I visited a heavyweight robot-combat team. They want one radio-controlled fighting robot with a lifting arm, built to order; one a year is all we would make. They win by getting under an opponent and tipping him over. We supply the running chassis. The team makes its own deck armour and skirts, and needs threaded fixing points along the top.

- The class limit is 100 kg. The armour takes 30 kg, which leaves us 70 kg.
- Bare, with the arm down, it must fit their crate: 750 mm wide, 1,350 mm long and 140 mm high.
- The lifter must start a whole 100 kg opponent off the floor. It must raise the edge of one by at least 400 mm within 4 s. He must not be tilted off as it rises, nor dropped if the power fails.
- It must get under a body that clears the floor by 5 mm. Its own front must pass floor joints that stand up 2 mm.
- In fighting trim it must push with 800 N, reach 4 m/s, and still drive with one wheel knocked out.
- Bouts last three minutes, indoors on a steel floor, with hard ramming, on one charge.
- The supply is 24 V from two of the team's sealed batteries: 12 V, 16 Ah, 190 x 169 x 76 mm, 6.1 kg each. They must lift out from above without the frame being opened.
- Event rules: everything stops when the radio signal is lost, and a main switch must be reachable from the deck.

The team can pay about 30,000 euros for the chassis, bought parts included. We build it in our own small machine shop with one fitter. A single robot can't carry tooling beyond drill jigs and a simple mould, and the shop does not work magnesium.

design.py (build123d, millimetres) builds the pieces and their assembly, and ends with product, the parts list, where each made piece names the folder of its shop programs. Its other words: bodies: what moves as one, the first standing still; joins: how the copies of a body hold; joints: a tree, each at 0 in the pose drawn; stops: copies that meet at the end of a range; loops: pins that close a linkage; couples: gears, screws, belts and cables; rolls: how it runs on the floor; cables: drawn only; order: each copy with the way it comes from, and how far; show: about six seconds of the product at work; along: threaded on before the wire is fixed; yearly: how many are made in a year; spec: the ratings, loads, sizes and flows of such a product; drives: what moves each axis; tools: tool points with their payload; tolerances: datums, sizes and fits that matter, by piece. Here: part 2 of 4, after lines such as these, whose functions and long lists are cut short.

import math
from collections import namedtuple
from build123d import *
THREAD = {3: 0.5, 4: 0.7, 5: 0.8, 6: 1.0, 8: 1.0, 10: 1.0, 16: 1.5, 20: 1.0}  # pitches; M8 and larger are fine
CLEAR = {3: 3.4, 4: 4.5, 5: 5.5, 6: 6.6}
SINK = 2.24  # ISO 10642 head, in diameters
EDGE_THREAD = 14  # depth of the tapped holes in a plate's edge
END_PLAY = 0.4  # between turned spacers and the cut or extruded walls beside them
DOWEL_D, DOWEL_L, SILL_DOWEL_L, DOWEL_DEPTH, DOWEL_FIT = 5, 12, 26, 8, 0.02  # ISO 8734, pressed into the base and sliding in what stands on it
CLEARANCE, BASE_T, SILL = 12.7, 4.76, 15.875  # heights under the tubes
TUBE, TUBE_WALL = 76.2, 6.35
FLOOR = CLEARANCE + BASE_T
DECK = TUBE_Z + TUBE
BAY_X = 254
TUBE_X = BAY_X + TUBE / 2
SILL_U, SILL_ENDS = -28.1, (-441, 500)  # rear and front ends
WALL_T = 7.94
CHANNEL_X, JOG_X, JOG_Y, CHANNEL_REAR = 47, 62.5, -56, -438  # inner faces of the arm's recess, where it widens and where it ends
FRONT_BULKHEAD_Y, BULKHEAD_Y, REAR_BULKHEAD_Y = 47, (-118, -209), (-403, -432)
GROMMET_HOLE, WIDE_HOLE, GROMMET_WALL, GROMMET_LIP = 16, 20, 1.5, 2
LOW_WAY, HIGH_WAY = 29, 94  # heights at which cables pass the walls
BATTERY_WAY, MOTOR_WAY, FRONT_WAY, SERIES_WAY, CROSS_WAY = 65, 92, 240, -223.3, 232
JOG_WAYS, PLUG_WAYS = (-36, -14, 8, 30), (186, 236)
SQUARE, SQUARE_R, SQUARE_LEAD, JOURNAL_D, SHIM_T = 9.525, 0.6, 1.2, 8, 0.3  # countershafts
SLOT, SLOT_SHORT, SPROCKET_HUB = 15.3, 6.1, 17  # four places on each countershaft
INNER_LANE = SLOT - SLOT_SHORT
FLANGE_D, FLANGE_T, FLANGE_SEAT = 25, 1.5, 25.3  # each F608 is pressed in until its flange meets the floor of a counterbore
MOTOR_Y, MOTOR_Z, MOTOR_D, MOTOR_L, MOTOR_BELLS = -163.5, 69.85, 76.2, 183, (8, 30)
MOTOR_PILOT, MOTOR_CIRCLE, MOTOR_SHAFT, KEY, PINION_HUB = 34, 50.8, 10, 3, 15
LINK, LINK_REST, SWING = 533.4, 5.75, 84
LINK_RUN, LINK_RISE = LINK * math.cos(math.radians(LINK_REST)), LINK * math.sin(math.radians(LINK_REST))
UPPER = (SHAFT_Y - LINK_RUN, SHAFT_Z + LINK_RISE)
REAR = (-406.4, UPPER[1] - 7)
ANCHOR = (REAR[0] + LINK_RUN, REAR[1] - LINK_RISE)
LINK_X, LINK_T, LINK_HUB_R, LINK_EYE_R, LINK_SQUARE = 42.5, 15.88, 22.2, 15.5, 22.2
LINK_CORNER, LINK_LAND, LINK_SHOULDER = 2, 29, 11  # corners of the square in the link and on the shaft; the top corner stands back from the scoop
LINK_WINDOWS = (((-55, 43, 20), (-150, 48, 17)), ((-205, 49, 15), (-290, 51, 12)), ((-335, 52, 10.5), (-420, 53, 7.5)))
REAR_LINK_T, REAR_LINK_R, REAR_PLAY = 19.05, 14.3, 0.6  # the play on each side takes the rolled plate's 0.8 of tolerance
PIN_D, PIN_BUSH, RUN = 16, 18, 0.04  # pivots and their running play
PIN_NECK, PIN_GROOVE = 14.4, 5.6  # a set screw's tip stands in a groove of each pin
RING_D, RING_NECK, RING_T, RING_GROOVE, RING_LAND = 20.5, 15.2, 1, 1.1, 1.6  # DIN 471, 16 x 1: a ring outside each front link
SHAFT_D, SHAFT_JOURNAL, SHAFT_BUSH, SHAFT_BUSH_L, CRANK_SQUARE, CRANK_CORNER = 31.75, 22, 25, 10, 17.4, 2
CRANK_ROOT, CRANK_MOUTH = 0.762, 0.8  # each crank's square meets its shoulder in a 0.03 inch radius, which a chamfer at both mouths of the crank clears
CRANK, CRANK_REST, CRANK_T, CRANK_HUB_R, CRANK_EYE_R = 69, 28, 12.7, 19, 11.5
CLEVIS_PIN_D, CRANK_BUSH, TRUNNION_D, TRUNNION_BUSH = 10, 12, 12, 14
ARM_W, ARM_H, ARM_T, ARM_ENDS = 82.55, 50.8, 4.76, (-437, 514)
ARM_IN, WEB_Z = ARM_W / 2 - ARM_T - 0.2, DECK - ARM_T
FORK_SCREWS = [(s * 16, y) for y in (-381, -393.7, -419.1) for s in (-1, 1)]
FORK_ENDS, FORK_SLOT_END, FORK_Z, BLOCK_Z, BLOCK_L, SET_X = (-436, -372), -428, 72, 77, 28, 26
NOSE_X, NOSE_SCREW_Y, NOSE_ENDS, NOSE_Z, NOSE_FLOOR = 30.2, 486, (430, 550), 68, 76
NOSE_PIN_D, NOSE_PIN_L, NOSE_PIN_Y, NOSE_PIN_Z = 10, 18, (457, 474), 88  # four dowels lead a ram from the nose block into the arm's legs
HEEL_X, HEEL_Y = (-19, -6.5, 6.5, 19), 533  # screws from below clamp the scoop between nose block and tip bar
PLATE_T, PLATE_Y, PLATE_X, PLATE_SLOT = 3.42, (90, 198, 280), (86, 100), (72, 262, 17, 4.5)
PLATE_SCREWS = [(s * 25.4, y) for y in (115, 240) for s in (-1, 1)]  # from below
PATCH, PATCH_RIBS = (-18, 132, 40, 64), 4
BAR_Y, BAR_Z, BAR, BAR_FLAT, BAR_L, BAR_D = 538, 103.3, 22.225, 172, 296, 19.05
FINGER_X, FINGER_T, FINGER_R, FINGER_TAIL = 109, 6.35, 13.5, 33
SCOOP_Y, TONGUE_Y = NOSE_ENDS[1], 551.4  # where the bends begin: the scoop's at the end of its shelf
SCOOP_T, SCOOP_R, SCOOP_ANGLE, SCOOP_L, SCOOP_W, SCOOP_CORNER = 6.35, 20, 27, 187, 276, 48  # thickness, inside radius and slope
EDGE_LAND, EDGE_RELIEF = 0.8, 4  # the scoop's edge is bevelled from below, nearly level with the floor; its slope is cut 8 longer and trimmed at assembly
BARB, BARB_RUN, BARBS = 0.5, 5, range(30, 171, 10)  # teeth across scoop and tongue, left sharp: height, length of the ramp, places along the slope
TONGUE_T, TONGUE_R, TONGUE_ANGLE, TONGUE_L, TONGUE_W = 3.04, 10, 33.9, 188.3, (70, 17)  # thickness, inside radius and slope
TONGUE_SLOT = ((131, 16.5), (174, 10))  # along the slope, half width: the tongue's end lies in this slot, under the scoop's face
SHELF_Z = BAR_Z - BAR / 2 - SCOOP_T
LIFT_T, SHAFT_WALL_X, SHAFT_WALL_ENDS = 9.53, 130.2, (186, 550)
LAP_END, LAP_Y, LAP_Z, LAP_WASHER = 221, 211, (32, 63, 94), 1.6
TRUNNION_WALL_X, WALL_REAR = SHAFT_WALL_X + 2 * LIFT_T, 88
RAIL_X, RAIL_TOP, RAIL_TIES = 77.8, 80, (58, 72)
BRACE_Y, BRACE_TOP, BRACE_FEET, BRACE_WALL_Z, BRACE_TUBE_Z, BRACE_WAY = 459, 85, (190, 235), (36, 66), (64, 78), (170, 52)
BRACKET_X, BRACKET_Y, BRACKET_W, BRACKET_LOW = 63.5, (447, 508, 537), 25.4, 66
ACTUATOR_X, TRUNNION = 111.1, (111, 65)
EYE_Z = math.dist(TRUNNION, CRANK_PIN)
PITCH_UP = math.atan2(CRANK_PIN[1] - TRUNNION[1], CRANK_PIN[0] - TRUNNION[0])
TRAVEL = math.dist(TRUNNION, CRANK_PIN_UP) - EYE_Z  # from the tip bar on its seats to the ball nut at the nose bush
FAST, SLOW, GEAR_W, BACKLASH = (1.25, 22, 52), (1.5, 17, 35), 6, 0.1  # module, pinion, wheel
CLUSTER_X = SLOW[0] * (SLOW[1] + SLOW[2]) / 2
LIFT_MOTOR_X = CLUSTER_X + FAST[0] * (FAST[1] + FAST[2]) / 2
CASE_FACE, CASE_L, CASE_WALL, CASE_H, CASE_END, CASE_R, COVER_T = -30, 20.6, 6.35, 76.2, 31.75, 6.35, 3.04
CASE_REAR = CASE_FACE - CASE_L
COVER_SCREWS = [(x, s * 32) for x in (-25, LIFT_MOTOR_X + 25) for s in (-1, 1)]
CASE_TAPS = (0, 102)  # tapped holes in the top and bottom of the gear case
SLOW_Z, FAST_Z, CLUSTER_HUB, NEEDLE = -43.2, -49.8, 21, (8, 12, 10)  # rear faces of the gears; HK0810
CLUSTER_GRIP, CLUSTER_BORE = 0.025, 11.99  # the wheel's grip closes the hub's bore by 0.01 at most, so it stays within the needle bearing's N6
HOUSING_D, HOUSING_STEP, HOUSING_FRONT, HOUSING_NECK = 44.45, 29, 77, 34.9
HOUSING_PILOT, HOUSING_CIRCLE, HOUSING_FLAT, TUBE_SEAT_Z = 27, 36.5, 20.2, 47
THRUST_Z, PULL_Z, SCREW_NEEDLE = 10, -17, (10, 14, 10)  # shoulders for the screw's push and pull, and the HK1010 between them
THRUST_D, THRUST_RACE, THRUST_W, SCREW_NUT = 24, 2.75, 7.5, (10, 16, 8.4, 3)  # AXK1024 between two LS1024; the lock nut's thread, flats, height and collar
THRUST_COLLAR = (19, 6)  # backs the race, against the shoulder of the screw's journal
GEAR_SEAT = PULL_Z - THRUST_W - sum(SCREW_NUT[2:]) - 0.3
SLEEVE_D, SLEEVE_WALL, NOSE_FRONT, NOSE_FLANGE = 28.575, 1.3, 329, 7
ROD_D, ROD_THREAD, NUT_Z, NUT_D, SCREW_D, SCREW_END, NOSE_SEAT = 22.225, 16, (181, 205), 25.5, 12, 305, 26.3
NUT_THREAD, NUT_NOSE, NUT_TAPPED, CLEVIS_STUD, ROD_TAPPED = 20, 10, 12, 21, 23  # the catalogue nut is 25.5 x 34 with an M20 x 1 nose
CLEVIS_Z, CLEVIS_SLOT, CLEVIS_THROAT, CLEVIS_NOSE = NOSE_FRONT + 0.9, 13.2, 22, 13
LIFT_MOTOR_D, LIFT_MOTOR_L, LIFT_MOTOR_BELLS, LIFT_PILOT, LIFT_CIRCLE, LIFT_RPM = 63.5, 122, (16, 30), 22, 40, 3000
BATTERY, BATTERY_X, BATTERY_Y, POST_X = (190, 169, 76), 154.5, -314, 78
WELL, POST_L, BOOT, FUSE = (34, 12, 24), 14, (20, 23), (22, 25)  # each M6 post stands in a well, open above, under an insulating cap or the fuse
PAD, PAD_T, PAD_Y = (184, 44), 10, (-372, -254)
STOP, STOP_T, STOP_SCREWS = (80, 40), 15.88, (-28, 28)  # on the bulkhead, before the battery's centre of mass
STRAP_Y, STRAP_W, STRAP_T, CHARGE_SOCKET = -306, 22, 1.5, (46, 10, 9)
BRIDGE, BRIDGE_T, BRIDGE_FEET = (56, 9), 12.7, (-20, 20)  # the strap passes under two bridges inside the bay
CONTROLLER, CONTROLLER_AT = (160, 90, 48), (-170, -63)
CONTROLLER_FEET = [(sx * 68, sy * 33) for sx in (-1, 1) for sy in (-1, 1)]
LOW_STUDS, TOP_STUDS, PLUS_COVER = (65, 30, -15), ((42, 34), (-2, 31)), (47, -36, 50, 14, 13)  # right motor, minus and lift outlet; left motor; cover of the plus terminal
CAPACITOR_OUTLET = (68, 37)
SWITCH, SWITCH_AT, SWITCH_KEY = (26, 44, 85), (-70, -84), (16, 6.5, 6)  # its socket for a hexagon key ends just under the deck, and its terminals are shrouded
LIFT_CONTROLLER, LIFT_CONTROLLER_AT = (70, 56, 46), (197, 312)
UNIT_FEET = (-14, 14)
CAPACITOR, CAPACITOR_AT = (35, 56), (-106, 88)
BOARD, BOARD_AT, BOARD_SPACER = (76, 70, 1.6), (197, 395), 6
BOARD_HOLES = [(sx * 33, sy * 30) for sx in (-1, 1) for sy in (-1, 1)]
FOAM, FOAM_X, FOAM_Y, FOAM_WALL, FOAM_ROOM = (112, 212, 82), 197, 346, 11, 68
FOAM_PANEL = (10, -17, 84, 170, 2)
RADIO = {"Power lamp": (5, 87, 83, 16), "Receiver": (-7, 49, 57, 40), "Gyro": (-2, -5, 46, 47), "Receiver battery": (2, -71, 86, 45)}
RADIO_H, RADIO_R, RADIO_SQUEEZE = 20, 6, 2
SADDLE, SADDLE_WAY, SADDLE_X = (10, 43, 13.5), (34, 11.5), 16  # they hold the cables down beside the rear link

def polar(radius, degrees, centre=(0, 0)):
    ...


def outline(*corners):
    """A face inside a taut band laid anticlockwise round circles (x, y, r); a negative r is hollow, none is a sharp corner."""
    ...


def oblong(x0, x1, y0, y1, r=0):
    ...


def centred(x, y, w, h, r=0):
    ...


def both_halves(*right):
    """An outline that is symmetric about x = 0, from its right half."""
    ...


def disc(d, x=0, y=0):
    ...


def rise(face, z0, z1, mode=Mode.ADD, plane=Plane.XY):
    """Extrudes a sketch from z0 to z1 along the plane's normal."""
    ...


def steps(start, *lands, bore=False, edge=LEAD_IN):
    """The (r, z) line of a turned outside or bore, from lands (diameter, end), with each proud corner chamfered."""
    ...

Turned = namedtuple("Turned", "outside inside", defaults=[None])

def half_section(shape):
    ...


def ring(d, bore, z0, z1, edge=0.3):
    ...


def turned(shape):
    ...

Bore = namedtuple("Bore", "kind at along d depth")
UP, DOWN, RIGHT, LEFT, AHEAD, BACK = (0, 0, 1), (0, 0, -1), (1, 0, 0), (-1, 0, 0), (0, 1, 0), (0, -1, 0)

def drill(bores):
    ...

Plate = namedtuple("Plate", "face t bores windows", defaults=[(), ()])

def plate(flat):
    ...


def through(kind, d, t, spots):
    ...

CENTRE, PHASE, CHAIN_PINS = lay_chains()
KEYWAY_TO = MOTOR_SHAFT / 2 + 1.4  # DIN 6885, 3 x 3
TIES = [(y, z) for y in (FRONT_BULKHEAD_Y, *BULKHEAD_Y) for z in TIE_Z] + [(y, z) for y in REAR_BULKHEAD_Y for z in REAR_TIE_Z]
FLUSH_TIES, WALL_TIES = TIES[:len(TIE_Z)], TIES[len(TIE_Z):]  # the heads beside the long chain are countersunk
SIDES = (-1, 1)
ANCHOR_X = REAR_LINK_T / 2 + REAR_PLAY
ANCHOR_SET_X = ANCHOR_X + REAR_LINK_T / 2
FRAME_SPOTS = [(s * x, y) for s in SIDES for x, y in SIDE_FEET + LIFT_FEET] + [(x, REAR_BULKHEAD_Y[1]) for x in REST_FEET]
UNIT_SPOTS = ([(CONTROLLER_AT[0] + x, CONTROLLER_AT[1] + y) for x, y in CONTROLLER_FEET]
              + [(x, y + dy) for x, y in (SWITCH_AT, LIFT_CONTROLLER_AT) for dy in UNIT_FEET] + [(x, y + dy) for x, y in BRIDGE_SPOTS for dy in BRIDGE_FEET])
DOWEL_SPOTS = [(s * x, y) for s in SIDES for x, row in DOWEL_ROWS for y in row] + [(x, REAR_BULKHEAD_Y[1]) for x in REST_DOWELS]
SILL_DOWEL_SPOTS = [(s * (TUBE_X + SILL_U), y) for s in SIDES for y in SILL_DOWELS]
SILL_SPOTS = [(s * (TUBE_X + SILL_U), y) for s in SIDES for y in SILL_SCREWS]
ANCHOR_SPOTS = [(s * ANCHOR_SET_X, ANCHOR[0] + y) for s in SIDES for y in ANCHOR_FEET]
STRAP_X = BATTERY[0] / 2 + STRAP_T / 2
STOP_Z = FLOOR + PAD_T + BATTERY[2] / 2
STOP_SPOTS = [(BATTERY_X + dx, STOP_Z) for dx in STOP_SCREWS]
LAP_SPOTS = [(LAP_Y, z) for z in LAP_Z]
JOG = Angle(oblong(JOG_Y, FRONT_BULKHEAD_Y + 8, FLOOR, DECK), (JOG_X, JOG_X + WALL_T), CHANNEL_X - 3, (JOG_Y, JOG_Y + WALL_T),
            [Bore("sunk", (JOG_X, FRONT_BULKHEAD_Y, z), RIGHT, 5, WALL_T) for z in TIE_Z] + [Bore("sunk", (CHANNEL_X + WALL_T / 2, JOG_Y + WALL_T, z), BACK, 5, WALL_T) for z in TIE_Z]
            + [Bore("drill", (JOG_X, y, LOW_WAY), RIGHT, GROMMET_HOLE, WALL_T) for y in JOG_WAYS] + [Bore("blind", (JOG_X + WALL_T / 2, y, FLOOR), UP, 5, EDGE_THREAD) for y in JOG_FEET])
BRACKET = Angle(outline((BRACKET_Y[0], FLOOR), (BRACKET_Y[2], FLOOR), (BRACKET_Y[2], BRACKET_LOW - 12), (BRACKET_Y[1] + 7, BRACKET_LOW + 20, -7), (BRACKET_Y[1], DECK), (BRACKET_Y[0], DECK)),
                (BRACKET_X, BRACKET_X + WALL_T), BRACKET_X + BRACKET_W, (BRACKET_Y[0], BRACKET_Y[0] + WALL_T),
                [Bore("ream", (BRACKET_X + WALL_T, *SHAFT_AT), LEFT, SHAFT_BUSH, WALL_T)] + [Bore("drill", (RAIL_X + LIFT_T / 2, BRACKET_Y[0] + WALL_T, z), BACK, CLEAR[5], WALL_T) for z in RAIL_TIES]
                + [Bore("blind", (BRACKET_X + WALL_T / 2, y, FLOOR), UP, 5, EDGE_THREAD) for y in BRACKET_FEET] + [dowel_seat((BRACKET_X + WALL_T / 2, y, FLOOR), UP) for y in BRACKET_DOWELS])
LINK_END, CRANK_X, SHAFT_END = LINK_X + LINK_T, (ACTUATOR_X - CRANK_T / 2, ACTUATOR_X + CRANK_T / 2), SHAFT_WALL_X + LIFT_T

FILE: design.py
SHAFT_JOURNALS = ((SHAFT_JOURNAL - RUN, LINK_END, CRANK_X[1]), (PIN_D - RUN, CRANK_X[1], SHAFT_END))
SHAFT_FLATS = ((LINK_SQUARE, LINK_X, LINK_END, 0), (CRANK_SQUARE, *CRANK_X, CRANK_ROOT))  # across the flats, from, to, radius at the root
TORSION_SHAFT = Turned(steps(-SHAFT_END, (PIN_D - RUN, -CRANK_X[1]), (SHAFT_JOURNAL - RUN, -LINK_END), (LINK_LAND, -LINK_X), (SHAFT_D, LINK_X), (LINK_LAND, LINK_END),
                             (SHAFT_JOURNAL - RUN, CRANK_X[1]), (PIN_D - RUN, SHAFT_END)))
SQUARE_PLAY = 0.1
LINK_TOP = LINK_RISE + LINK_EYE_R
FRONT_LINK = Plate(outline((0, 0, LINK_HUB_R), (-LINK_SHOULDER, LINK_TOP - 5, 5), (-LINK_RUN - 4, LINK_RISE, LINK_EYE_R)), LINK_T,
                   through("ream", PIN_BUSH, LINK_T, [(-LINK_RUN, LINK_RISE)]) + through("drill", 22, LINK_T, [(0, 0)]),
                   [outline((a[0], a[1] - 0.45 * a[2] - 4, a[2]), (b[0], b[1] - 0.45 * b[2] - 4, b[2])) for a, b in LINK_WINDOWS])
REAR_LINK = Plate(outline((0, 0, REAR_LINK_R), (LINK, 0, REAR_LINK_R)), REAR_LINK_T, through("ream", PIN_BUSH, REAR_LINK_T, [(0, 0), (LINK, 0)]))
# The crank's back is hollowed for the clevis at the end of the stroke
BELL_CRANK = Plate(outline((0, 0, CRANK_HUB_R), (10, 40, 15), (0, CRANK, CRANK_EYE_R), (-11, 43, -12.5), (-7, 19, 8)), CRANK_T,
                   through("ream", CRANK_BUSH, CRANK_T, [(0, CRANK)]) + through("drill", 17, CRANK_T, [(0, 0)]))
LINK_SPACER = ring(30, SHAFT_JOURNAL + 0.1, LINK_END, BRACKET_X - END_PLAY)
CRANK_SPACER = ring(24, PIN_D + 0.1, CRANK_X[1], SHAFT_WALL_X - END_PLAY)
RING_X = LINK_END + 0.1
UPPER_PIN, REAR_PIN, ANCHOR_PIN = (Turned(steps(-half, (PIN_D - 0.02, half), edge=0.6)) for half in (RING_X + RING_GROOVE + RING_LAND, ARM_W / 2, ANCHOR_X + REAR_LINK_T))
# Grooves in each half of a pin: diameter, from, to
ARM_NECK, ANCHOR_NECK = ((PIN_NECK, x - PIN_GROOVE / 2, x + PIN_GROOVE / 2) for x in (SET_X, ANCHOR_SET_X))
UPPER_GROOVES = [ARM_NECK, (RING_NECK, RING_X, RING_X + RING_GROOVE)]


def make_torsion_shaft():
    with BuildPart() as shaft:
        revolve(half_section(TORSION_SHAFT), Axis.Z)
        for flats, z0, z1, root in SHAFT_FLATS:
            for side in SIDES:
                waste = oblong(flats / 2, SHAFT_D, *sorted((side * z0, side * (z1 + root))), root)
                for angle in range(0, 360, 90):
                    rise(waste, -SHAFT_D, SHAFT_D, Mode.SUBTRACT, Plane((0, 0, 0), (*polar(1, angle), 0), (*polar(1, angle - 90), 0)))
    return shaft.part


def squared(flat, across, corner=0, mouth=0):
    with BuildPart() as piece:
        add(plate(flat))
        rise(centred(0, 0, across + SQUARE_PLAY, across + SQUARE_PLAY, corner), 0, flat.t, Mode.SUBTRACT)
        if mouth:
            chamfer(piece.edges(Select.LAST).filter_by(Plane.XY), mouth)
    return piece.part


def make_front_link():
    return squared(FRONT_LINK, LINK_SQUARE, LINK_CORNER)


def crank_flat():
    """The crank as it stands on the shaft's square with the arm down."""
    return BELL_CRANK._replace(face=BELL_CRANK.face.rotate(Axis.Z, CRANK_REST), bores=[b._replace(at=(*polar(b.at[1], 90 + CRANK_REST), b.at[2])) for b in BELL_CRANK.bores])


def make_bell_crank():
    return squared(crank_flat(), CRANK_SQUARE, CRANK_CORNER, CRANK_MOUTH)


def make_rear_link():
    return plate(REAR_LINK)


def make_link_spacer():
    return turned(LINK_SPACER)


def make_crank_spacer():
    return turned(CRANK_SPACER)


def groove(d, z0, z1):
    revolve(half_section(ring(2 * d, d, z0, z1, edge=0)), Axis.Z, mode=Mode.SUBTRACT)


def pivot_pin(shape, grooves):
    with BuildPart() as pin:
        revolve(half_section(shape), Axis.Z)
        for d, z0, z1 in grooves:
            groove(d, z0, z1)
            groove(d, -z1, -z0)
    return pin.part


def make_upper_pin():
    return pivot_pin(UPPER_PIN, UPPER_GROOVES)


def make_rear_pin():
    return pivot_pin(REAR_PIN, [ARM_NECK])


def make_anchor_pin():
    return pivot_pin(ANCHOR_PIN, [ANCHOR_NECK])


# ================================================================ arm and tip
NOSE_SPOTS, TIP_SPOTS = [(s * NOSE_X, NOSE_SCREW_Y) for s in SIDES], [(s * NOSE_X, BAR_Y) for s in SIDES]
ARM_BORES = ([Bore("drill", (*p, DECK), DOWN, CLEAR[6], ARM_T) for p in FORK_SCREWS] + [Bore("sunk", (*p, DECK), DOWN, 5, ARM_T) for p in NOSE_SPOTS]
             + [Bore("drill", (*p, DECK), DOWN, CLEAR[3], ARM_T) for p in PLATE_SCREWS] + [Bore("ream", (ARM_W / 2, *p), LEFT, PIN_D, ARM_W) for p in (UPPER, REAR)])
NOSE_PIN_BORES = [Bore("ream", (s * ARM_W / 2, y, NOSE_PIN_Z), (-s, 0, 0), NOSE_PIN_D + DOWEL_FIT, ARM_T) for s in SIDES for y in NOSE_PIN_Y]
FORK_SLOT = oblong(-ANCHOR_X, ANCHOR_X, FORK_SLOT_END, FORK_ENDS[1] + 15, 6)
FORK_BORES = ([Bore("blind", (*p, WEB_Z), DOWN, 6, 14) for p in FORK_SCREWS]
              + [Bore("ream", (ARM_IN, *REAR), LEFT, PIN_D, 2 * ARM_IN), Bore("tap", (SET_X, REAR[0], FORK_Z), UP, 5, REAR[1] - FORK_Z - 4)])
BLOCK_BORES = [Bore("ream", (ARM_IN, *UPPER), LEFT, PIN_D, 2 * ARM_IN), Bore("tap", (SET_X, UPPER[0], BLOCK_Z), UP, 5, UPPER[1] - BLOCK_Z - 4)]
NOSE_POCKET_X = 22
NOSE_POCKET = oblong(-NOSE_POCKET_X, NOSE_POCKET_X, NOSE_ENDS[0] + 12, ARM_ENDS[1] - 12, 8)
HEEL_SPOTS = [(x, HEEL_Y) for x in HEEL_X]
NOSE_BORES = ([Bore("blind", (*p, WEB_Z), DOWN, 5, EDGE_THREAD) for p in NOSE_SPOTS] + [Bore("tap", (*p, SHELF_Z), DOWN, 6, SHELF_Z - NOSE_Z) for p in TIP_SPOTS]
              + [Bore("drill", (*p, SHELF_Z), DOWN, CLEAR[6], SHELF_Z - NOSE_Z) for p in HEEL_SPOTS]
              + [Bore("ream", (s * ARM_IN, y, NOSE_PIN_Z), (-s, 0, 0), NOSE_PIN_D - DOWEL_FIT, ARM_IN - NOSE_POCKET_X) for s in SIDES for y in NOSE_PIN_Y])
ARM_PLATE = Plate(both_halves((PLATE_X[0] - 2, PLATE_Y[0] + 2, 2), (PLATE_X[0] + 2, PLATE_Y[1] - 2, -2), (PLATE_X[1] - 2, PLATE_Y[1] + 2, 2), (PLATE_X[1] - 2, PLATE_Y[2] - 2, 2)), PLATE_T,
                  through("tap", 3, PLATE_T, PLATE_SCREWS), [centred(s * PLATE_SLOT[0], *PLATE_SLOT[1:], 2) for s in SIDES])
TIP_BAR = Turned(steps(-BAR_L / 2, (BAR_D, -BAR_FLAT / 2), (1.5 * BAR, BAR_FLAT / 2), (BAR_D, BAR_L / 2)))
TIP_BAR_BORES = [Bore("drill", (0, BAR / 2, s * NOSE_X), BACK, CLEAR[6], BAR) for s in SIDES] + [Bore("blind", (HEEL_Y - BAR_Y, -BAR / 2, x), AHEAD, 6, EDGE_THREAD) for x in HEEL_X]
TIP_FINGER = Plate(outline((0, 0, FINGER_R), (-FINGER_TAIL, 0, 4)), FINGER_T, through("ream", BAR_D - 0.05, FINGER_T, [(0, 0)]))
# Bent pieces: the right half of the flange behind the bend and of the slope ahead of it, thickness, radius, angle, where the bend begins, screw holes, and slots in the slope.
# The titanium is bent cold, at an inside radius of three thicknesses or more.
Bent = namedtuple("Bent", "flange slope t r angle y holes slots")
# The scoop's rear edge butts against the step of the nose block.
SCOOP = Bent([(BAR_FLAT / 2, ARM_ENDS[1] - SCOOP_Y), (BAR_FLAT / 2, 0)],
             [(BAR_FLAT / 2, 0), (BAR_FLAT / 2 + 3, 0.5, -3), (SCOOP_W / 2 - 3, 6.5, 3), (SCOOP_W / 2 - 8 - SCOOP_CORNER, SCOOP_L - SCOOP_CORNER, SCOOP_CORNER)], SCOOP_T, SCOOP_R, SCOOP_ANGLE, SCOOP_Y,
             TIP_SPOTS + HEEL_SPOTS, [both_halves(*((half - 3, along + way * 3, 3) for (along, half), way in zip(TONGUE_SLOT, (1, -1))))])
TONGUE = Bent([(BAR_FLAT / 2, BAR_Y - BAR / 2 - TONGUE_Y), (BAR_FLAT / 2, BAR_Y + BAR / 2 - TONGUE_Y), (TONGUE_W[0] / 2 + 2, BAR_Y + BAR / 2 + 2 - TONGUE_Y, -2), (TONGUE_W[0] / 2, 0)],
              [(TONGUE_W[0] / 2, 0), (TONGUE_W[1] / 2 - 3, TONGUE_L - 3, 3)], TONGUE_T, TONGUE_R, TONGUE_ANGLE, TONGUE_Y, TIP_SPOTS, [])


def make_arm():
    with BuildPart() as arm:
        rise(oblong(-ARM_W / 2, ARM_W / 2, *ARM_ENDS), DECK - ARM_H, DECK)
        rise(oblong(ARM_T - ARM_W / 2, ARM_W / 2 - ARM_T, *ARM_ENDS), DECK - ARM_H, WEB_Z, Mode.SUBTRACT)
        drill(ARM_BORES + NOSE_PIN_BORES)
    return arm.part


def make_rear_fork():
    with BuildPart() as fork:
        rise(oblong(-ARM_IN, ARM_IN, *FORK_ENDS), FORK_Z, WEB_Z)
        rise(FORK_SLOT, FORK_Z, WEB_Z, Mode.SUBTRACT)
        drill(FORK_BORES)
    return fork.part


def make_pivot_block():
    with BuildPart() as block:
        rise(centred(0, UPPER[0], 2 * ARM_IN, BLOCK_L), BLOCK_Z, WEB_Z - 0.1)
        drill(BLOCK_BORES)
    return block.part


def make_nose_block():
    with BuildPart() as block:
        rise(oblong(-ARM_IN, ARM_IN, *NOSE_ENDS), NOSE_Z, WEB_Z)
        rise(oblong(-ARM_IN, ARM_IN, ARM_ENDS[1], NOSE_ENDS[1]), SHELF_Z, WEB_Z, Mode.SUBTRACT)
        rise(NOSE_POCKET, NOSE_FLOOR, WEB_Z, Mode.SUBTRACT)
        drill(NOSE_BORES)
    return block.part


def make_arm_plate():
    return plate(ARM_PLATE)


def make_tip_bar():
    with BuildPart() as bar:
        revolve(half_section(TIP_BAR), Axis.Z)
        rise(centred(0, 0, BAR, BAR), -BAR_L, BAR_L, Mode.INTERSECT)
        drill(TIP_BAR_BORES)
    return bar.part


def make_tip_finger():
    return plate(TIP_FINGER)


def tip_bores(sheet):
    return through("drill", CLEAR[6], sheet.t, [(x, y - sheet.y) for x, y in sheet.holes])


# The scoop's edge, as (y, z) from its bend
SCOOP_EDGE = polar(SCOOP_L, -SCOOP_ANGLE, polar(SCOOP_R + SCOOP_T - EDGE_LAND, 90 - SCOOP_ANGLE, (0, -SCOOP_R)))


def bent(sheet):
    hinge, half = Axis((0, 0, -sheet.r), LEFT), sheet.slope[0][0]
    with BuildPart() as piece:
        rise(both_halves(*sheet.flange), 0, sheet.t)
        revolve(Plane.XZ * oblong(-half, half, 0, sheet.t), hinge, sheet.angle)
        slope = Face(both_halves(*sheet.slope).outer_wire(), [slot.outer_wire() for slot in sheet.slots])
        extrude(slope.rotate(hinge, sheet.angle), sheet.t, dir=Vector(UP).rotate(Axis((0, 0, 0), LEFT), sheet.angle))
        low, high = (polar(sheet.r + sheet.t + s * BARB, 90 - sheet.angle, (0, -sheet.r)) for s in SIDES)
        for along in BARBS:  # each ramp falls toward the edge and ends at a step
            notch = outline(polar(along - 2 * BARB_RUN, -sheet.angle, high), polar(along, -sheet.angle, low), polar(along, -sheet.angle, high))
            rise(notch, -SCOOP_W, SCOOP_W, Mode.SUBTRACT, Plane.YZ)
        drill(tip_bores(sheet))
    return piece.part


def make_scoop():
    ahead, heel = (polar(reach, EDGE_RELIEF, SCOOP_EDGE) for reach in (5, -30))
    with BuildPart() as scoop:
        add(bent(SCOOP))
        rise(outline(ahead, heel, (heel[0], heel[1] - 10), (ahead[0], heel[1] - 10)), -SCOOP_W, SCOOP_W, Mode.SUBTRACT, Plane.YZ)
    return scoop.part


def make_tongue():
    return bent(TONGUE)


# ================================================================ actuators
CASE_FLOOR = CASE_FACE - CASE_WALL
CASE_OUTLINE = oblong(-CASE_END, LIFT_MOTOR_X + CASE_END, -CASE_H / 2, CASE_H / 2, CASE_R)
CASE_ROOM = outline((0, 0, 28.8), (CLUSTER_X, -0.5, 34.5), (LIFT_MOTOR_X, 0, 26), (CLUSTER_X, 0.5, 34.5))
HOUSING_SCREWS = [polar(HOUSING_CIRCLE / 2, 45 + 90 * k) for k in range(4)]
LIFT_MOTOR_SCREWS = [polar(LIFT_CIRCLE / 2, 45 + 90 * k, (LIFT_MOTOR_X, 0)) for k in range(4)]
CASE_PILOTS = ((HOUSING_PILOT, 0), (LIFT_PILOT, LIFT_MOTOR_X))
CASE_BORES = ([Bore("sunk", (*p, CASE_FLOOR), UP, 4, CASE_WALL) for p in HOUSING_SCREWS + LIFT_MOTOR_SCREWS]
              + [Bore("ream", (CLUSTER_X, 0, CASE_FLOOR), UP, NEEDLE[0] - 0.03, CASE_WALL)] + [Bore("blind", (*p, CASE_REAR), UP, 3, 8) for p in COVER_SCREWS])
CASE_EDGE_BORES = [Bore("blind", (x, s * CASE_H / 2, CASE_FACE - CASE_L / 2), (0, -s, 0), 4, 4) for s in SIDES for x in CASE_TAPS]
GEAR_COVER = Plate(CASE_OUTLINE, COVER_T, [Bore("sunk", (*p, 0), UP, 3, COVER_T) for p in COVER_SCREWS] + through("ream", NEEDLE[0] + 0.03, COVER_T, [(CLUSTER_X, 0)]))
HOUSING_REAR, THRUST_SEAT, NEEDLE_SEAT = CASE_FACE - 3, THRUST_D + 0.2, SCREW_NEEDLE[1] - 0.02
NEEDLE_SHOULDER, HOUSING_THROAT = PULL_Z + 0.3 + SCREW_NEEDLE[2], 12.6
HOUSING = Turned(steps(HOUSING_REAR, (HOUSING_PILOT - 0.04, CASE_FACE), (HOUSING_D, HOUSING_STEP), (HOUSING_NECK, HOUSING_FRONT)),
                 steps(HOUSING_REAR, (THRUST_SEAT, PULL_Z), (NEEDLE_SEAT, NEEDLE_SHOULDER), (HOUSING_THROAT, THRUST_Z), bore=True)[:-2]
                 + [(HOUSING_THROAT / 2, THRUST_Z), (THRUST_SEAT / 2, THRUST_Z)] + steps(THRUST_Z, (THRUST_SEAT, TUBE_SEAT_Z), (SLEEVE_D + 0.1, HOUSING_FRONT), bore=True)[2:])
COLLAR_D = 18
HOUSING_BORES = [Bore("blind", (*p, CASE_FACE), UP, 4, 9) for p in HOUSING_SCREWS] + [Bore("ream", (HOUSING_FLAT, 0, 0), LEFT, TRUNNION_D - 0.03, 2 * HOUSING_FLAT)]
# The outer tube is bonded into the housing, and the nose bush into the tube, with retaining compound
NOSE_REAR, SLEEVE_END = round(NUT_Z[1] + TRAVEL + 0.2, 1), NOSE_FRONT - NOSE_FLANGE
OUTER_TUBE = Turned(steps(TUBE_SEAT_Z, (SLEEVE_D, SLEEVE_END), edge=0), steps(TUBE_SEAT_Z, (SLEEVE_D - 2 * SLEEVE_WALL, NOSE_REAR - 1), (NOSE_SEAT, SLEEVE_END), bore=True, edge=0))
NOSE_BUSH = Turned(steps(NOSE_REAR, (NOSE_SEAT - 0.05, SLEEVE_END), (SLEEVE_D, NOSE_FRONT), edge=0.3), steps(NOSE_REAR, (ROD_D + 0.1, NOSE_FRONT), bore=True, edge=0.3))
WIPER_GROOVE = (ROD_D + 2.5, NOSE_FRONT - 4.5, NOSE_FRONT - 2.5)  # for an O-ring 22 x 1.5
NUT_DRILLED = NUT_TAPPED + 2.5 * THREAD[NUT_THREAD]
ROD = Turned(steps(NUT_Z[1], (ROD_D, CLEVIS_Z), edge=0.3),
             steps(NUT_Z[1], (NUT_THREAD, NUT_Z[1] + NUT_TAPPED), (NUT_THREAD - THREAD[NUT_THREAD], NUT_Z[1] + NUT_DRILLED), (ROD_THREAD - THREAD[ROD_THREAD], CLEVIS_Z - ROD_TAPPED),
                   (ROD_THREAD, CLEVIS_Z), bore=True, edge=0))
COLLAR_Z = THRUST_Z + THRUST_W + THRUST_COLLAR[1]
COLLAR = ring(THRUST_COLLAR[0], SCREW_NEEDLE[0] + 0.02, THRUST_Z + THRUST_W, COLLAR_Z, edge=0.2)
CLEVIS = Turned(steps(CLEVIS_Z - CLEVIS_STUD, (ROD_THREAD, CLEVIS_Z), (SLEEVE_D, EYE_Z + CLEVIS_NOSE), edge=1))
CLEVIS_RELIEF = (13.8, CLEVIS_Z - 3, CLEVIS_Z)
CLEVIS_BORES = [Bore("ream", (SLEEVE_D / 2, 0, EYE_Z), LEFT, CLEVIS_PIN_D, SLEEVE_D)]
PIN_HALF = SLEEVE_D / 2 + 0.1
CLEVIS_PIN = Turned(steps(-PIN_HALF - 3.5, (CLEVIS_PIN_D - 0.03, PIN_HALF + 3.5)))
CLIP_GROOVE = (8, PIN_HALF, PIN_HALF + 1.1)  # for DIN 6799, 8


def trunnion(wall):
    return Turned(steps(HOUSING_FLAT - 12, (TRUNNION_D + 0.01, HOUSING_FLAT), (COLLAR_D, wall - END_PLAY), (TRUNNION_D - RUN, wall + LIFT_T - 0.5)))


LONG_TRUNNION, SHORT_TRUNNION = trunnion(TRUNNION_WALL_X - ACTUATOR_X), trunnion(ACTUATOR_X - RAIL_X - LIFT_T)
GEAR_KEY, GEAR_KEY_L, GEAR_KEYWAY_TO = 2, 6, JOURNAL_D / 2 + 1  # DIN 6885, 2 x 2
GEAR_BORE = JOURNAL_D + 0.02  # the keyed gears slide on: a washer and screw hold the screw's gear, retaining compound the motor's pinion
SCREW_KEY_Z, LIFT_KEY_Z = SLOW_Z + 0.6, FAST_Z + 0.6
KEY_SECTION = oblong(GEAR_KEYWAY_TO - GEAR_KEY - 0.2, GEAR_KEYWAY_TO - 0.2, -GEAR_KEY / 2, GEAR_KEY / 2)
Gear = namedtuple("Gear", "module teeth z keyed blank")


def tip_diameter(module, teeth):
    return module * (teeth + 2)


LIFT_PINION = Gear(*FAST[:2], FAST_Z, True, ring(tip_diameter(*FAST[:2]), GEAR_BORE, FAST_Z, FAST_Z + GEAR_W))
CLUSTER_WHEEL = Gear(*FAST[::2], FAST_Z, False, ring(tip_diameter(*FAST[::2]), CLUSTER_HUB, FAST_Z, FAST_Z + GEAR_W))
CLUSTER_SEAT = (CLUSTER_HUB + CLUSTER_GRIP, FAST_Z - 0.6, SLOW_Z)
CLUSTER_PINION = Gear(*SLOW[:2], SLOW_Z, False, Turned(steps(CLUSTER_SEAT[1], CLUSTER_SEAT[::2], (tip_diameter(*SLOW[:2]), SLOW_Z + GEAR_W), (CLUSTER_HUB, CASE_FLOOR - 0.2), edge=0.3),
                                                       steps(CLUSTER_SEAT[1], (CLUSTER_BORE, CASE_FLOOR - 0.2), bore=True, edge=0.3)))
SCREW_GEAR = Gear(*SLOW[::2], SLOW_Z, True, Turned(steps(SLOW_Z, (tip_diameter(*SLOW[::2]), SLOW_Z + GEAR_W), (12.2, GEAR_SEAT), edge=0.3),
                                                   steps(SLOW_Z, (GEAR_BORE, GEAR_SEAT), bore=True, edge=0.3)))

def involute(module, teeth):
    """A 20 degree spur gear's outline, with a tooth on +x."""
    pitch = module * teeth / 2
    base, root, tip = pitch * math.cos(math.radians(20)), pitch - 1.25 * module, pitch + module + 0.05

    def half(r):
        a, a0 = math.acos(min(base / r, 1)), math.radians(20)
        return math.degrees((math.pi * module / 2 - BACKLASH) / 2 / pitch + math.tan(a0) - a0 - math.tan(a) + a)

    foot = max(base, root + 0.3 * module)
    edges = []
    for k in range(teeth):
        a, b = 360 * k / teeth, 360 * (k + 1) / teeth
        flank, fillet_end = (foot, (foot + tip) / 2, tip), half(foot) + math.degrees(0.1 * module / root)
        edges += [Edge.make_three_point_arc(*(polar(r, a - half(r)) for r in flank)), Edge.make_line(polar(tip, a - half(tip)), polar(tip, a + half(tip))),
                  Edge.make_three_point_arc(*(polar(r, a + half(r)) for r in flank[::-1]))]
        gap = [polar(foot, a + half(foot)), polar(root, a + fillet_end), polar(root, b - fillet_end), polar(foot, b - half(foot))]
        edges += [Edge.make_line(p, q) for p, q in zip(gap, gap[1:])]
    return Face(Wire(edges))


def spur_gear(gear):
    with BuildPart() as piece:
        revolve(half_section(gear.blank), Axis.Z)
        rise(Face(disc(2 * gear.module * gear.teeth).outer_wire(), [involute(gear.module, gear.teeth).outer_wire()]), gear.z, gear.z + GEAR_W, Mode.SUBTRACT)
        if gear.keyed:
            rise(oblong(0, GEAR_KEYWAY_TO, -GEAR_KEY / 2, GEAR_KEY / 2), CASE_REAR, CASE_FACE, Mode.SUBTRACT)
    return piece.part


def make_lift_pinion():
    return spur_gear(LIFT_PINION)


def make_cluster_wheel():
    return spur_gear(CLUSTER_WHEEL)


def make_cluster_pinion():
    return spur_gear(CLUSTER_PINION)


def make_screw_gear():
    return spur_gear(SCREW_GEAR)


def make_gear_case():
    with BuildPart() as case:
        rise(CASE_OUTLINE, CASE_REAR, CASE_FACE)
        rise(CASE_ROOM, CASE_REAR, CASE_FLOOR, Mode.SUBTRACT)
        for d, x in CASE_PILOTS:
            rise(disc(d, x), CASE_FLOOR, CASE_FACE, Mode.SUBTRACT)
        drill(CASE_BORES + CASE_EDGE_BORES)
    return case.part


def make_gear_cover():
    return plate(GEAR_COVER)


def make_thrust_housing():
    with BuildPart() as housing:
        revolve(half_section(HOUSING), Axis.Z)
        for s in SIDES:
            rise(centred(s * (HOUSING_FLAT + 5), 0, 10, HOUSING_D), -COLLAR_D / 2 - 1, COLLAR_D / 2 + 1, Mode.SUBTRACT)
        drill(HOUSING_BORES)
    return housing.part


def make_long_trunnion():
    return turned(LONG_TRUNNION)


def make_short_trunnion():
    return turned(SHORT_TRUNNION)


def make_outer_tube():
    return turned(OUTER_TUBE)


def make_nose_bush():
    with BuildPart() as bush:
        revolve(half_section(NOSE_BUSH), Axis.Z)
        rise(disc(WIPER_GROOVE[0]), *WIPER_GROOVE[1:], Mode.SUBTRACT)
    return bush.part


def make_rod():
    return turned(ROD)


def make_clevis():
    with BuildPart() as clevis:
        revolve(half_section(CLEVIS), Axis.Z)
        groove(*CLEVIS_RELIEF)
        rise(centred(0, 0, CLEVIS_SLOT, 2 * SLEEVE_D), EYE_Z - CLEVIS_THROAT, EYE_Z + CLEVIS_NOSE, Mode.SUBTRACT)
        drill(CLEVIS_BORES)
    return clevis.part


def make_clevis_pin():
    return pivot_pin(CLEVIS_PIN, [CLIP_GROOVE])


def make_thrust_collar():
    return turned(COLLAR)


# ================================================================ foam and board
FOAM_OUTLINE = centred(0, 0, *FOAM[:2])
RADIO_POCKETS = [centred(x, y, w - RADIO_SQUEEZE, h - RADIO_SQUEEZE, RADIO_R) for x, y, w, h in RADIO.values()]
RELAY_ROOM = centred(0, 0, FOAM[0] - 2 * FOAM_WALL, FOAM[1] - 2 * FOAM_WALL, 10)
RELAY_DOORS = [(oblong(-56 - 10, 50, -FOAM[1] / 2 - 12, -FOAM[1] / 2 + 30, 9), 22), (centred(BRACE_WAY[0] - FOAM_X, FOAM[1] / 2 - 6, 28, 38, 9), 46)]  # cable ways
RELAY_PANEL = centred(*FOAM_PANEL[:4], 9)
BATTERY_STOP = Plate(centred(BATTERY_X, STOP_Z, *STOP, 4), STOP_T, through("sunk", 5, STOP_T, STOP_SPOTS), [centred(BATTERY_X, STOP_Z, 32, 16, 7)])
BATTERY_PAD = Plate(centred(0, 0, *PAD, 5), PAD_T)
BRIDGE_GAP = (STRAP_W / 2 + 1, STRAP_T + 0.5)
STRAP_BRIDGE = Plate(both_halves((BRIDGE_GAP[0] - 1, BRIDGE_GAP[1] - 1, -1), (BRIDGE_GAP[0], 0), (BRIDGE[0] / 2, 0), (BRIDGE[0] / 2 - 2, BRIDGE[1] - 2, 2)), BRIDGE_T,
                     [Bore("tap", (y, 0, BRIDGE_T / 2), AHEAD, 5, BRIDGE[1]) for y in BRIDGE_FEET])


def make_radio_foam():
    with BuildPart() as foam:
        rise(FOAM_OUTLINE, 0, FOAM[2])
        for pocket in RADIO_POCKETS:
            rise(pocket, FOAM[2] - RADIO_H, FOAM[2], Mode.SUBTRACT)
    return foam.part


def make_relay_foam():
    with BuildPart() as foam:
        rise(FOAM_OUTLINE, 0, FOAM[2])
        rise(RELAY_ROOM, 0, FOAM_ROOM, Mode.SUBTRACT)
        for door, height in RELAY_DOORS:
            rise(door, 0, height, Mode.SUBTRACT)
        rise(RELAY_PANEL, FOAM[2] - FOAM_PANEL[4], FOAM[2], Mode.SUBTRACT)
    return foam.part


def make_battery_stop():
    return plate(BATTERY_STOP)


def make_battery_pad():
    return plate(BATTERY_PAD)


def make_strap_bridge():
    return plate(STRAP_BRIDGE)


def make_lift_board():
    return plate(Plate(centred(0, 0, *BOARD[:2]), BOARD[2], through("drill", 3.2, BOARD[2], BOARD_HOLES)))


# ================================================================ bought parts
def make_screw(kind, d, length):
    """ISO 10642 (sunk), ISO 7380 (button), ISO 4762 (cap) or ISO 4026 (set), with its hexagon socket."""
    tip = [(0.4 * d, -length), (d / 2, 0.1 * d - length)]
    head, top, key = {
        "sunk": ([(d / 2, -0.62 * d), (SINK * d / 2, 0)], 0, 0.62 * d),
        "button": ([(d / 2, 0), *(({3: 5.7, 4: 7.6, 5: 9.5, 6: 10.5}[d] / 2 * f, 0.55 * d * h) for f, h in ((1, 0), (1, 0.15), (0.9, 0.42), (0.7, 0.76), (0.42, 1)))], 0.55 * d, 0.62 * d),
        "cap": ([(d / 2, 0), (0.75 * d + 0.5, 0), (0.75 * d + 0.5, d)], d, 0.82 * d),
        "set": ([(d / 2, 0)], 0, d / 2)}[kind]
    with BuildPart() as screw:
        revolve(half_section(Turned(tip + head)), Axis.Z)
        rise(outline(*(polar(key / math.sqrt(3), 60 * k) for k in range(6))), top - 0.4 * d, top, Mode.SUBTRACT)
    return screw.part


def make_inner_ring(size):
    return turned(Turned(steps(0, (size[3], size[2]), edge=0), steps(0, (size[0], size[2]), bore=True, edge=0.3)))


def make_outer_ring(size):
    return turned(Turned(steps(0, (size[1], size[2]), edge=0.3), steps(0, (size[3] + 0.1, size[2]), bore=True, edge=0)))


def make_flanged_ring(size):
    return turned(Turned(steps(0, (FLANGE_D, FLANGE_T), (size[1], size[2]), edge=0.3), steps(0, (size[3] + 0.1, size[2]), bore=True, edge=0)))


def make_dowel(d, length):
    return turned(Turned(steps(0, (d, length))))


def make_retaining_ring():
    with BuildPart() as clip:
        rise(disc(RING_D), 0, RING_T)
        rise(disc(RING_NECK), 0, RING_T, Mode.SUBTRACT)
        rise(oblong(0, RING_D, -1, 1), 0, RING_T, Mode.SUBTRACT)
    return clip.part


def make_bush(bore, d, length):
    return turned(ring(d, bore, -length / 2, length / 2, edge=0.2))


def make_grommet(t, hole=GROMMET_HOLE):
    rim, far = hole + 2 * GROMMET_LIP, t + GROMMET_WALL
    return turned(Turned(steps(-GROMMET_WALL, (rim, 0), (hole, t), (rim, far), edge=0), steps(-GROMMET_WALL, (hole - 2 * GROMMET_WALL, far), bore=True, edge=0.8)))


def make_block(w, l, h, r, bores=(), studs=()):
    """A bought unit: a rounded box on z = 0, with studs (point, direction, diameter, length)."""
    with BuildPart() as unit:
        rise(centred(0, 0, w, l, r), 0, h)
        for at, along, d, length in studs:
            rise(disc(d), 0, length, plane=Plane(at, z_dir=along))
        drill(bores)
    return unit.part


def tapped(spots, d=5, depth=9):
    return [Bore("blind", (*p, 0), UP, d, depth) for p in spots]


def threads(bores):
    return [{"male": False, "d": b.d, "pitch": THREAD[b.d], "from": list(b.at), "to": list(Vector(b.at) + Vector(b.along) * b.depth)} for b in bores]


def thread(male, d, z0, z1):
    return {"male": male, "d": d, "pitch": THREAD[d], "from": [0, 0, z0], "to": [0, 0, z1]}


# Motors stand on their mounting face, body toward +z, shaft toward -z.
MOTOR_TAPS = [Bore("tap", (*polar(MOTOR_CIRCLE / 2, 45 + 90 * k), 0), UP, 5, MOTOR_BELLS[0]) for k in range(4)]
LIFT_MOTOR_TAPS = tapped([polar(LIFT_CIRCLE / 2, 45 + 90 * k) for k in range(4)], 4, 8)
MOTOR_REACH = TUBE / 2 - INNER_LANE + SLOT_SHORT
BELL_Z, LIFT_BELL_Z = MOTOR_L - MOTOR_BELLS[1], LIFT_MOTOR_L - LIFT_MOTOR_BELLS[1]


def make_motor_face(d, length, pilot, shaft, taps):
    with BuildPart() as bell:
        revolve(half_section(Turned(steps(-3, (pilot - 0.05, 0), (d, length)), steps(-3, (shaft + 0.06, length), bore=True, edge=0))), Axis.Z)
        drill(taps)
    return bell.part


def make_motor_can(d, z0, z1):
    return turned(ring(d, 0.7 * d, z0, z1))


def make_motor_bell():
    with BuildPart() as bell:
        revolve(half_section(Turned(steps(BELL_Z, (MOTOR_D, MOTOR_L), edge=1.5))), Axis.Z)
        rise(disc(MOTOR_SHAFT + 0.06), BELL_Z, BELL_Z + 12, Mode.SUBTRACT)
        for s in SIDES:  # terminal blocks
            rise(centred(s * 27, HIGH_WAY - MOTOR_Z, 16, 10, 2), BAY_X - MOTOR_WAY - 8, BAY_X - MOTOR_WAY + 8)
    return bell.part


def make_motor_rotor():
    with BuildPart() as rotor:
        revolve(half_section(Turned(steps(-MOTOR_REACH, (MOTOR_SHAFT - 0.01, MOTOR_BELLS[0] + 0.2), (0.67 * MOTOR_D, BELL_Z - 0.2), (MOTOR_SHAFT - 0.01, BELL_Z + 11)))), Axis.Z)
        rise(oblong(KEYWAY_TO - KEY - 0.1, MOTOR_SHAFT, -KEY / 2, KEY / 2), 2 - MOTOR_REACH, 18 - MOTOR_REACH, Mode.SUBTRACT)
    return rotor.part


def make_key():
    with BuildPart() as key:
        rise(oblong(KEYWAY_TO - KEY - 0.1, KEYWAY_TO - 0.1, -KEY / 2, KEY / 2), 2 - MOTOR_REACH, 18 - MOTOR_REACH)
    return key.part


def make_lift_brake():
    with BuildPart() as brake:
        revolve(half_section(Turned([(LIFT_MOTOR_D / 2 - 4, LIFT_BELL_Z), (LIFT_MOTOR_D / 2 - 4, LIFT_BELL_Z + 4), (21, LIFT_MOTOR_L - 2), (19, LIFT_MOTOR_L)])), Axis.Z)
        rise(disc(JOURNAL_D + 0.06), LIFT_BELL_Z, LIFT_BELL_Z + 12, Mode.SUBTRACT)
    return brake.part


def make_gear_key():
    with BuildPart() as key:
        rise(KEY_SECTION, 0, GEAR_KEY_L)
    return key.part


def keyed_shaft(line, seat, bores=()):
    with BuildPart() as shaft:
        revolve(half_section(Turned(line)), Axis.Z)
        rise(KEY_SECTION, seat, seat + GEAR_KEY_L, Mode.SUBTRACT)
        drill(bores)
    return shaft.part


def make_lift_rotor():
    return keyed_shaft(steps(FAST_Z - CASE_FACE, (JOURNAL_D, LIFT_MOTOR_BELLS[0] + 0.2), (0.67 * LIFT_MOTOR_D, LIFT_BELL_Z - 0.2), (JOURNAL_D, LIFT_BELL_Z + 11)), LIFT_KEY_Z - CASE_FACE)


SCREW_REAR = SLOW_Z + 0.1
SCREW_TAPS = [Bore("blind", (0, 0, SCREW_REAR), UP, 4, 9)]


def make_ball_screw():
    return keyed_shaft(steps(SCREW_REAR, (JOURNAL_D, GEAR_SEAT), (SCREW_NEEDLE[0], COLLAR_Z), (SCREW_D, SCREW_END), edge=0.1), SCREW_KEY_Z, SCREW_TAPS)


def make_ball_nut():
    return turned(Turned(steps(NUT_Z[0], (NUT_D, NUT_Z[1]), (NUT_THREAD, NUT_Z[1] + NUT_NOSE), edge=0), steps(NUT_Z[0], (SCREW_D + 0.06, NUT_Z[1] + NUT_NOSE), bore=True, edge=0)))


def make_wiper():
    with BuildPart() as seal:
        Torus(11.75, 0.75)
    return seal.part


def make_e_clip():
    with BuildPart() as clip:
        rise(disc(16), 0, 1)
        rise(disc(CLIP_GROOVE[0]), 0, 1, Mode.SUBTRACT)
        rise(oblong(0, 9, -3.3, 3.3), 0, 1, Mode.SUBTRACT)
    return clip.part


POST_Z, WELL_Y = HIGH_WAY - FLOOR - PAD_T, BATTERY[1] / 2 - WELL[1]
POSTS = [(s * POST_X, WELL_Y, POST_Z) for s in SIDES]


def make_battery():
    with BuildPart() as battery:
        add(make_block(*BATTERY, 4))
        for post in POSTS:
            rise(centred(math.copysign(BATTERY[0] / 2, post[0]), BATTERY[1] / 2, 2 * WELL[0], 2 * WELL[1]), BATTERY[2] - WELL[2], BATTERY[2], Mode.SUBTRACT)
            rise(disc(6), 0, POST_L, plane=Plane(post, z_dir=AHEAD))
        with Locations((0, 0, BATTERY[2])), GridLocations(BATTERY[0] / 7, 1, 6, 1):
            Box(2, BATTERY[1] - 16, 2, mode=Mode.SUBTRACT)
    return battery.part


def make_strap():
    low, high = FLOOR + STRAP_T, FLOOR + PAD_T + BATTERY[2]
    with BuildPart() as strap:
        rise(oblong(-STRAP_X - STRAP_T / 2, STRAP_X + STRAP_T / 2, low - STRAP_T, high + STRAP_T, STRAP_T), -STRAP_W / 2, STRAP_W / 2, plane=Plane.XZ)
        rise(oblong(-BATTERY[0] / 2, BATTERY[0] / 2, low, high), -STRAP_W, STRAP_W, Mode.SUBTRACT, Plane.XZ)
    return strap.part


CONTROLLER_TAPS, UNIT_TAPS = tapped(CONTROLLER_FEET), tapped([(0, y) for y in UNIT_FEET])
STUD_Z, STUD_D, STUD_L, PLUS_Z = LOW_WAY - FLOOR, 12, 6, CONTROLLER[2] + 7
LIFT_STUDS = (-24, 0, 24)  # left motor, right motor, supply


def make_controller():
    """Its terminals are under insulating caps."""
    studs = ([((x, CONTROLLER[1] / 2, STUD_Z), AHEAD, STUD_D, STUD_L) for x in LOW_STUDS] + [((*p, CONTROLLER[2]), UP, STUD_D, STUD_L) for p in TOP_STUDS]
             + [((CONTROLLER[0] / 2, JOG_WAYS[0] - CONTROLLER_AT[1], STUD_Z), RIGHT, STUD_D, STUD_L), ((CAPACITOR_OUTLET[0], CONTROLLER[1] / 2, CAPACITOR_OUTLET[1]), AHEAD, STUD_D, 2)])
    with BuildPart() as controller:
        add(make_block(*CONTROLLER, 4, CONTROLLER_TAPS, studs))
        rise(centred(*PLUS_COVER[:4], 2), CONTROLLER[2], CONTROLLER[2] + PLUS_COVER[4])
    return controller.part


def make_main_switch():
    with BuildPart() as switch:
        add(make_block(*SWITCH, 3, UNIT_TAPS, [((0, 0, SWITCH[2]), UP, *SWITCH_KEY[:2])]))
        rise(outline(*(polar(SWITCH_KEY[2] / math.sqrt(3), 60 * k) for k in range(6))), SWITCH[2], SWITCH[2] + SWITCH_KEY[1], Mode.SUBTRACT)
    return switch.part


def make_lift_controller():
    return make_block(*LIFT_CONTROLLER, 4, UNIT_TAPS, [((x, -LIFT_CONTROLLER[1] / 2, STUD_Z), BACK, STUD_D, STUD_L) for x in LIFT_STUDS])


CAP_TAPS = tapped([(0, 0)], 6, POST_L + 2)


def make_post_cap(d, length):
    """The lug and its nut under an insulating cap, with or without the fuse."""
    with BuildPart() as cap:
        revolve(half_section(Turned(steps(0, (d, length), edge=1))), Axis.Z)
        drill(CAP_TAPS)
    return cap.part


def make_patch():
    with BuildPart() as patch:
        add(make_block(*PATCH[2:], 2, 1))
        with Locations((0, 0, 2)), GridLocations(PATCH[2] / PATCH_RIBS, 1, PATCH_RIBS - 1, 1):
            Box(1.5, PATCH[3], 1.6, mode=Mode.SUBTRACT)
    return patch.part


def make_capacitor():
    """It lies along x on a foot that is screwed to the wall at y = 0."""
    with BuildPart() as capacitor:
        rise(disc(CAPACITOR[0], -CAPACITOR[0] / 2 - 1), -CAPACITOR[1] / 2, CAPACITOR[1] / 2, plane=Plane.YZ)
        rise(oblong(-20, 20, -2, 0), -31, 8)
        drill([Bore("drill", (x, -2, -25), AHEAD, CLEAR[4], 2) for x in UNIT_FEET])
    return capacitor.part


def make_saddle():
    with BuildPart() as saddle:
        rise(centred(0, 0, *SADDLE[:2], 2), 0, SADDLE[2])
        rise(centred(0, 0, 2 * SADDLE[0], SADDLE_WAY[0]), 0, SADDLE_WAY[1], Mode.SUBTRACT)
    return saddle.part


def make_nut(d, flats, height, collar=0):
    """ISO 4035, or ISO 10511 with its locking collar."""
    with BuildPart() as nut:
        revolve(half_section(Turned(steps(0, (1.16 * flats, height), edge=0.08 * flats), steps(0, (d, height), bore=True, edge=0))), Axis.Z)
        rise(outline(*(polar(flats / math.sqrt(3), 60 * k) for k in range(6))), 0, height, Mode.INTERSECT)
        if collar:
            revolve(half_section(Turned([(0.47 * flats, height), (0.4 * flats, height + collar)], [(d / 2, height), (d / 2, height + collar)])), Axis.Z)
    return nut.part


def make_limit_switch():
    return turned(Turned(steps(0, (8, 30))))


# ================================================================ places
def across(x, y=0, z=0, way=1, angle=0):
    """A place whose z axis runs across the robot, toward +x or -x, and whose x axis is turned from +y toward +z."""
    return Plane((x, y, z), (0, *polar(1, angle)), (way, 0, 0)).location


def lengthwise(side, x, t):
    """For a wall drawn in (y, z) whose inner face is x from the middle."""
    return across(x if side > 0 else -x - t)


def crosswise(side, y, t=WALL_T):
    """For a bulkhead drawn in (x, z), with its middle at y."""
    return Plane((0, y + side * t / 2, 0), (side, 0, 0), (0, -side, 0)).location


def pointing(at, along):
    """For a screw whose head bears at a point and whose shank points along a direction."""
    return Plane(at, z_dir=-Vector(along)).location


def on_shaft(side, shaft, u=0, way=1):
    return across(side * (TUBE_X + u), *CENTRE[shaft], side * way, PHASE[shaft])


def in_lane(side, shaft, lane):
    return on_shaft(side, shaft, lane, -1 if lane > 0 else 1)


def on_motor(side):
    """The left motor has its terminals above, the right one below."""
    return Plane((side * BAY_X, *CENTRE["motor"]), (0, 1, 0), (-side, 0, 0)).location


def on_actuator(side, x=0, z=0):
    return Plane((side * ACTUATOR_X, *TRUNNION), (side, 0, 0), (0, math.cos(PITCH_UP), math.sin(PITCH_UP))).location * Pos(x, 0, z)


def on_shoulders(side, distance):
    return [on_actuator(side, z=THRUST_Z + distance), on_actuator(side, z=PULL_Z - distance)]


def on_lift_rotor(side, z):
    return on_actuator(side, LIFT_MOTOR_X, z) * Rot(0, 0, 180 / FAST[1])


def spot(place, x=0, y=0, z=0):
    return list((place * Pos(x, y, z)).position)


def cable(d, finish, *corners, first="frame"):
    """A cable along straight runs between corners, with each corner rounded to 3.2 diameters."""
    corners = [Vector(c) for c in corners]
    ways = [(b - a).normalized() for a, b in zip(corners, corners[1:])]
    points = [(corners[0], ways[0])]
    for corner, a, b in zip(corners[1:], ways, ways[1:]):
        reach = max(3.2 * d * math.tan(math.radians(a.get_angle(b)) / 2), d)
        points += [(corner - a * reach, a), (corner + b * reach, b)]
    points.append((corners[-1], ways[-1]))
    points = [p for p, q in zip(points, points[1:]) if (p[0] - q[0]).length > 1.5 or p is points[0]] + points[-1:]
    return {"d": d, "finish": finish, "through": [[first if k == 0 else "frame", list(p), list(w)] for k, (p, w) in enumerate(points)]}


def each_side(places):
    return [place for side in SIDES for place in places(side)]


def from_below(spots):
    return [pointing((*p, CLEARANCE), UP) for p in spots]


def actuator_screws(side, spots, z):
    return [on_actuator(side) * pointing((*p, z), UP) for p in spots]


LINK_MID, STOP_Y = LINK_X + LINK_T / 2, BULKHEAD_Y[1] - WALL_T / 2
ON_POSTS = [Plane((s * BATTERY_X + x, BATTERY_Y + y, HIGH_WAY), z_dir=AHEAD).location for s in SIDES for x, y, _ in POSTS]
BOARD_Z, FOAM_TOP = FLOOR + BOARD_SPACER, FLOOR + FOAM[2]
SET_L, SMALL_SET_L = 6, 3
AT = {
    **dict.fromkeys(("Arm", "Rear fork", "Pivot block", "Nose block"), [Location()]),
    "Base plate": [Pos(0, 0, CLEARANCE)],
    "Sill": [Plane((s * (TUBE_X + SILL_U), 0, FLOOR + SILL * (s < 0)), (s, 0, 0), (0, 0, s)).location for s in SIDES],
    "Left tube": [Pos(-TUBE_X, 0, 0)], "Right tube": [Pos(TUBE_X, 0, 0)],
    **dict.fromkeys(("Left jog", "Right jog", "Left bracket", "Right bracket"), [Location()]),
    "Front bulkhead": [crosswise(s, FRONT_BULKHEAD_Y) for s in SIDES],
    "Bulkhead": each_side(lambda s: [crosswise(s, y) for y in BULKHEAD_Y]),
    "Rear bulkhead": each_side(lambda s: [crosswise(s, y) for y in REAR_BULKHEAD_Y]),
    "Channel wall": [lengthwise(s, CHANNEL_X, WALL_T) for s in SIDES],
    "Arm rest": [crosswise(1, REAR_BULKHEAD_Y[1])],
    "Shaft wall": [lengthwise(s, SHAFT_WALL_X, LIFT_T) for s in SIDES],
    "Wall spacer": [lengthwise(s, SHAFT_END, LIFT_T) for s in SIDES],
    "Trunnion wall": [lengthwise(s, TRUNNION_WALL_X, LIFT_T) for s in SIDES],
    "Inner rail": [lengthwise(s, RAIL_X, LIFT_T) for s in SIDES],
    "Anchor lug": [lengthwise(s, ANCHOR_X, REAR_LINK_T) * Pos(*ANCHOR) for s in SIDES],
    "Base screw": from_below(FRAME_SPOTS), "Unit screw": from_below(UNIT_SPOTS), "Sill screw": from_below(SILL_SPOTS), "Anchor screw": from_below(ANCHOR_SPOTS),
    "Dowel": [Pos(*p, CLEARANCE) for p in DOWEL_SPOTS], "Sill dowel": [Pos(*p, CLEARANCE) for p in SILL_DOWEL_SPOTS],
    **{name: each_side(lambda s: [pointing((s * (BAY_X + TUBE_WALL), *p), (-s, 0, 0)) for p in ties]) for name, ties in (("Tube screw", WALL_TIES), ("Flush screw", FLUSH_TIES))},
    "Channel screw": each_side(lambda s: [pointing((s * CHANNEL_X, *p), (s, 0, 0)) for p in TIES[2:]]),
    "Jog screw": each_side(lambda s: [pointing((s * b.at[0], *b.at[1:]), (s * b.along[0], *b.along[1:])) for b in JOG.bores[:4]]),
    "Rail screw": each_side(lambda s: [pointing((s * b.at[0], *b.at[1:]), BACK) for b in BRACKET.bores[1:3]]),
    "Lap screw": each_side(lambda s: [pointing((s * (TRUNNION_WALL_X + LIFT_T + LAP_WASHER), *p), (-s, 0, 0)) for p in LAP_SPOTS]),
    "Lap washer": each_side(lambda s: [across(s * (TRUNNION_WALL_X + LIFT_T), *p, s) for p in LAP_SPOTS]),
    "Brace": [crosswise(s, BRACE_Y, LIFT_T) for s in SIDES],
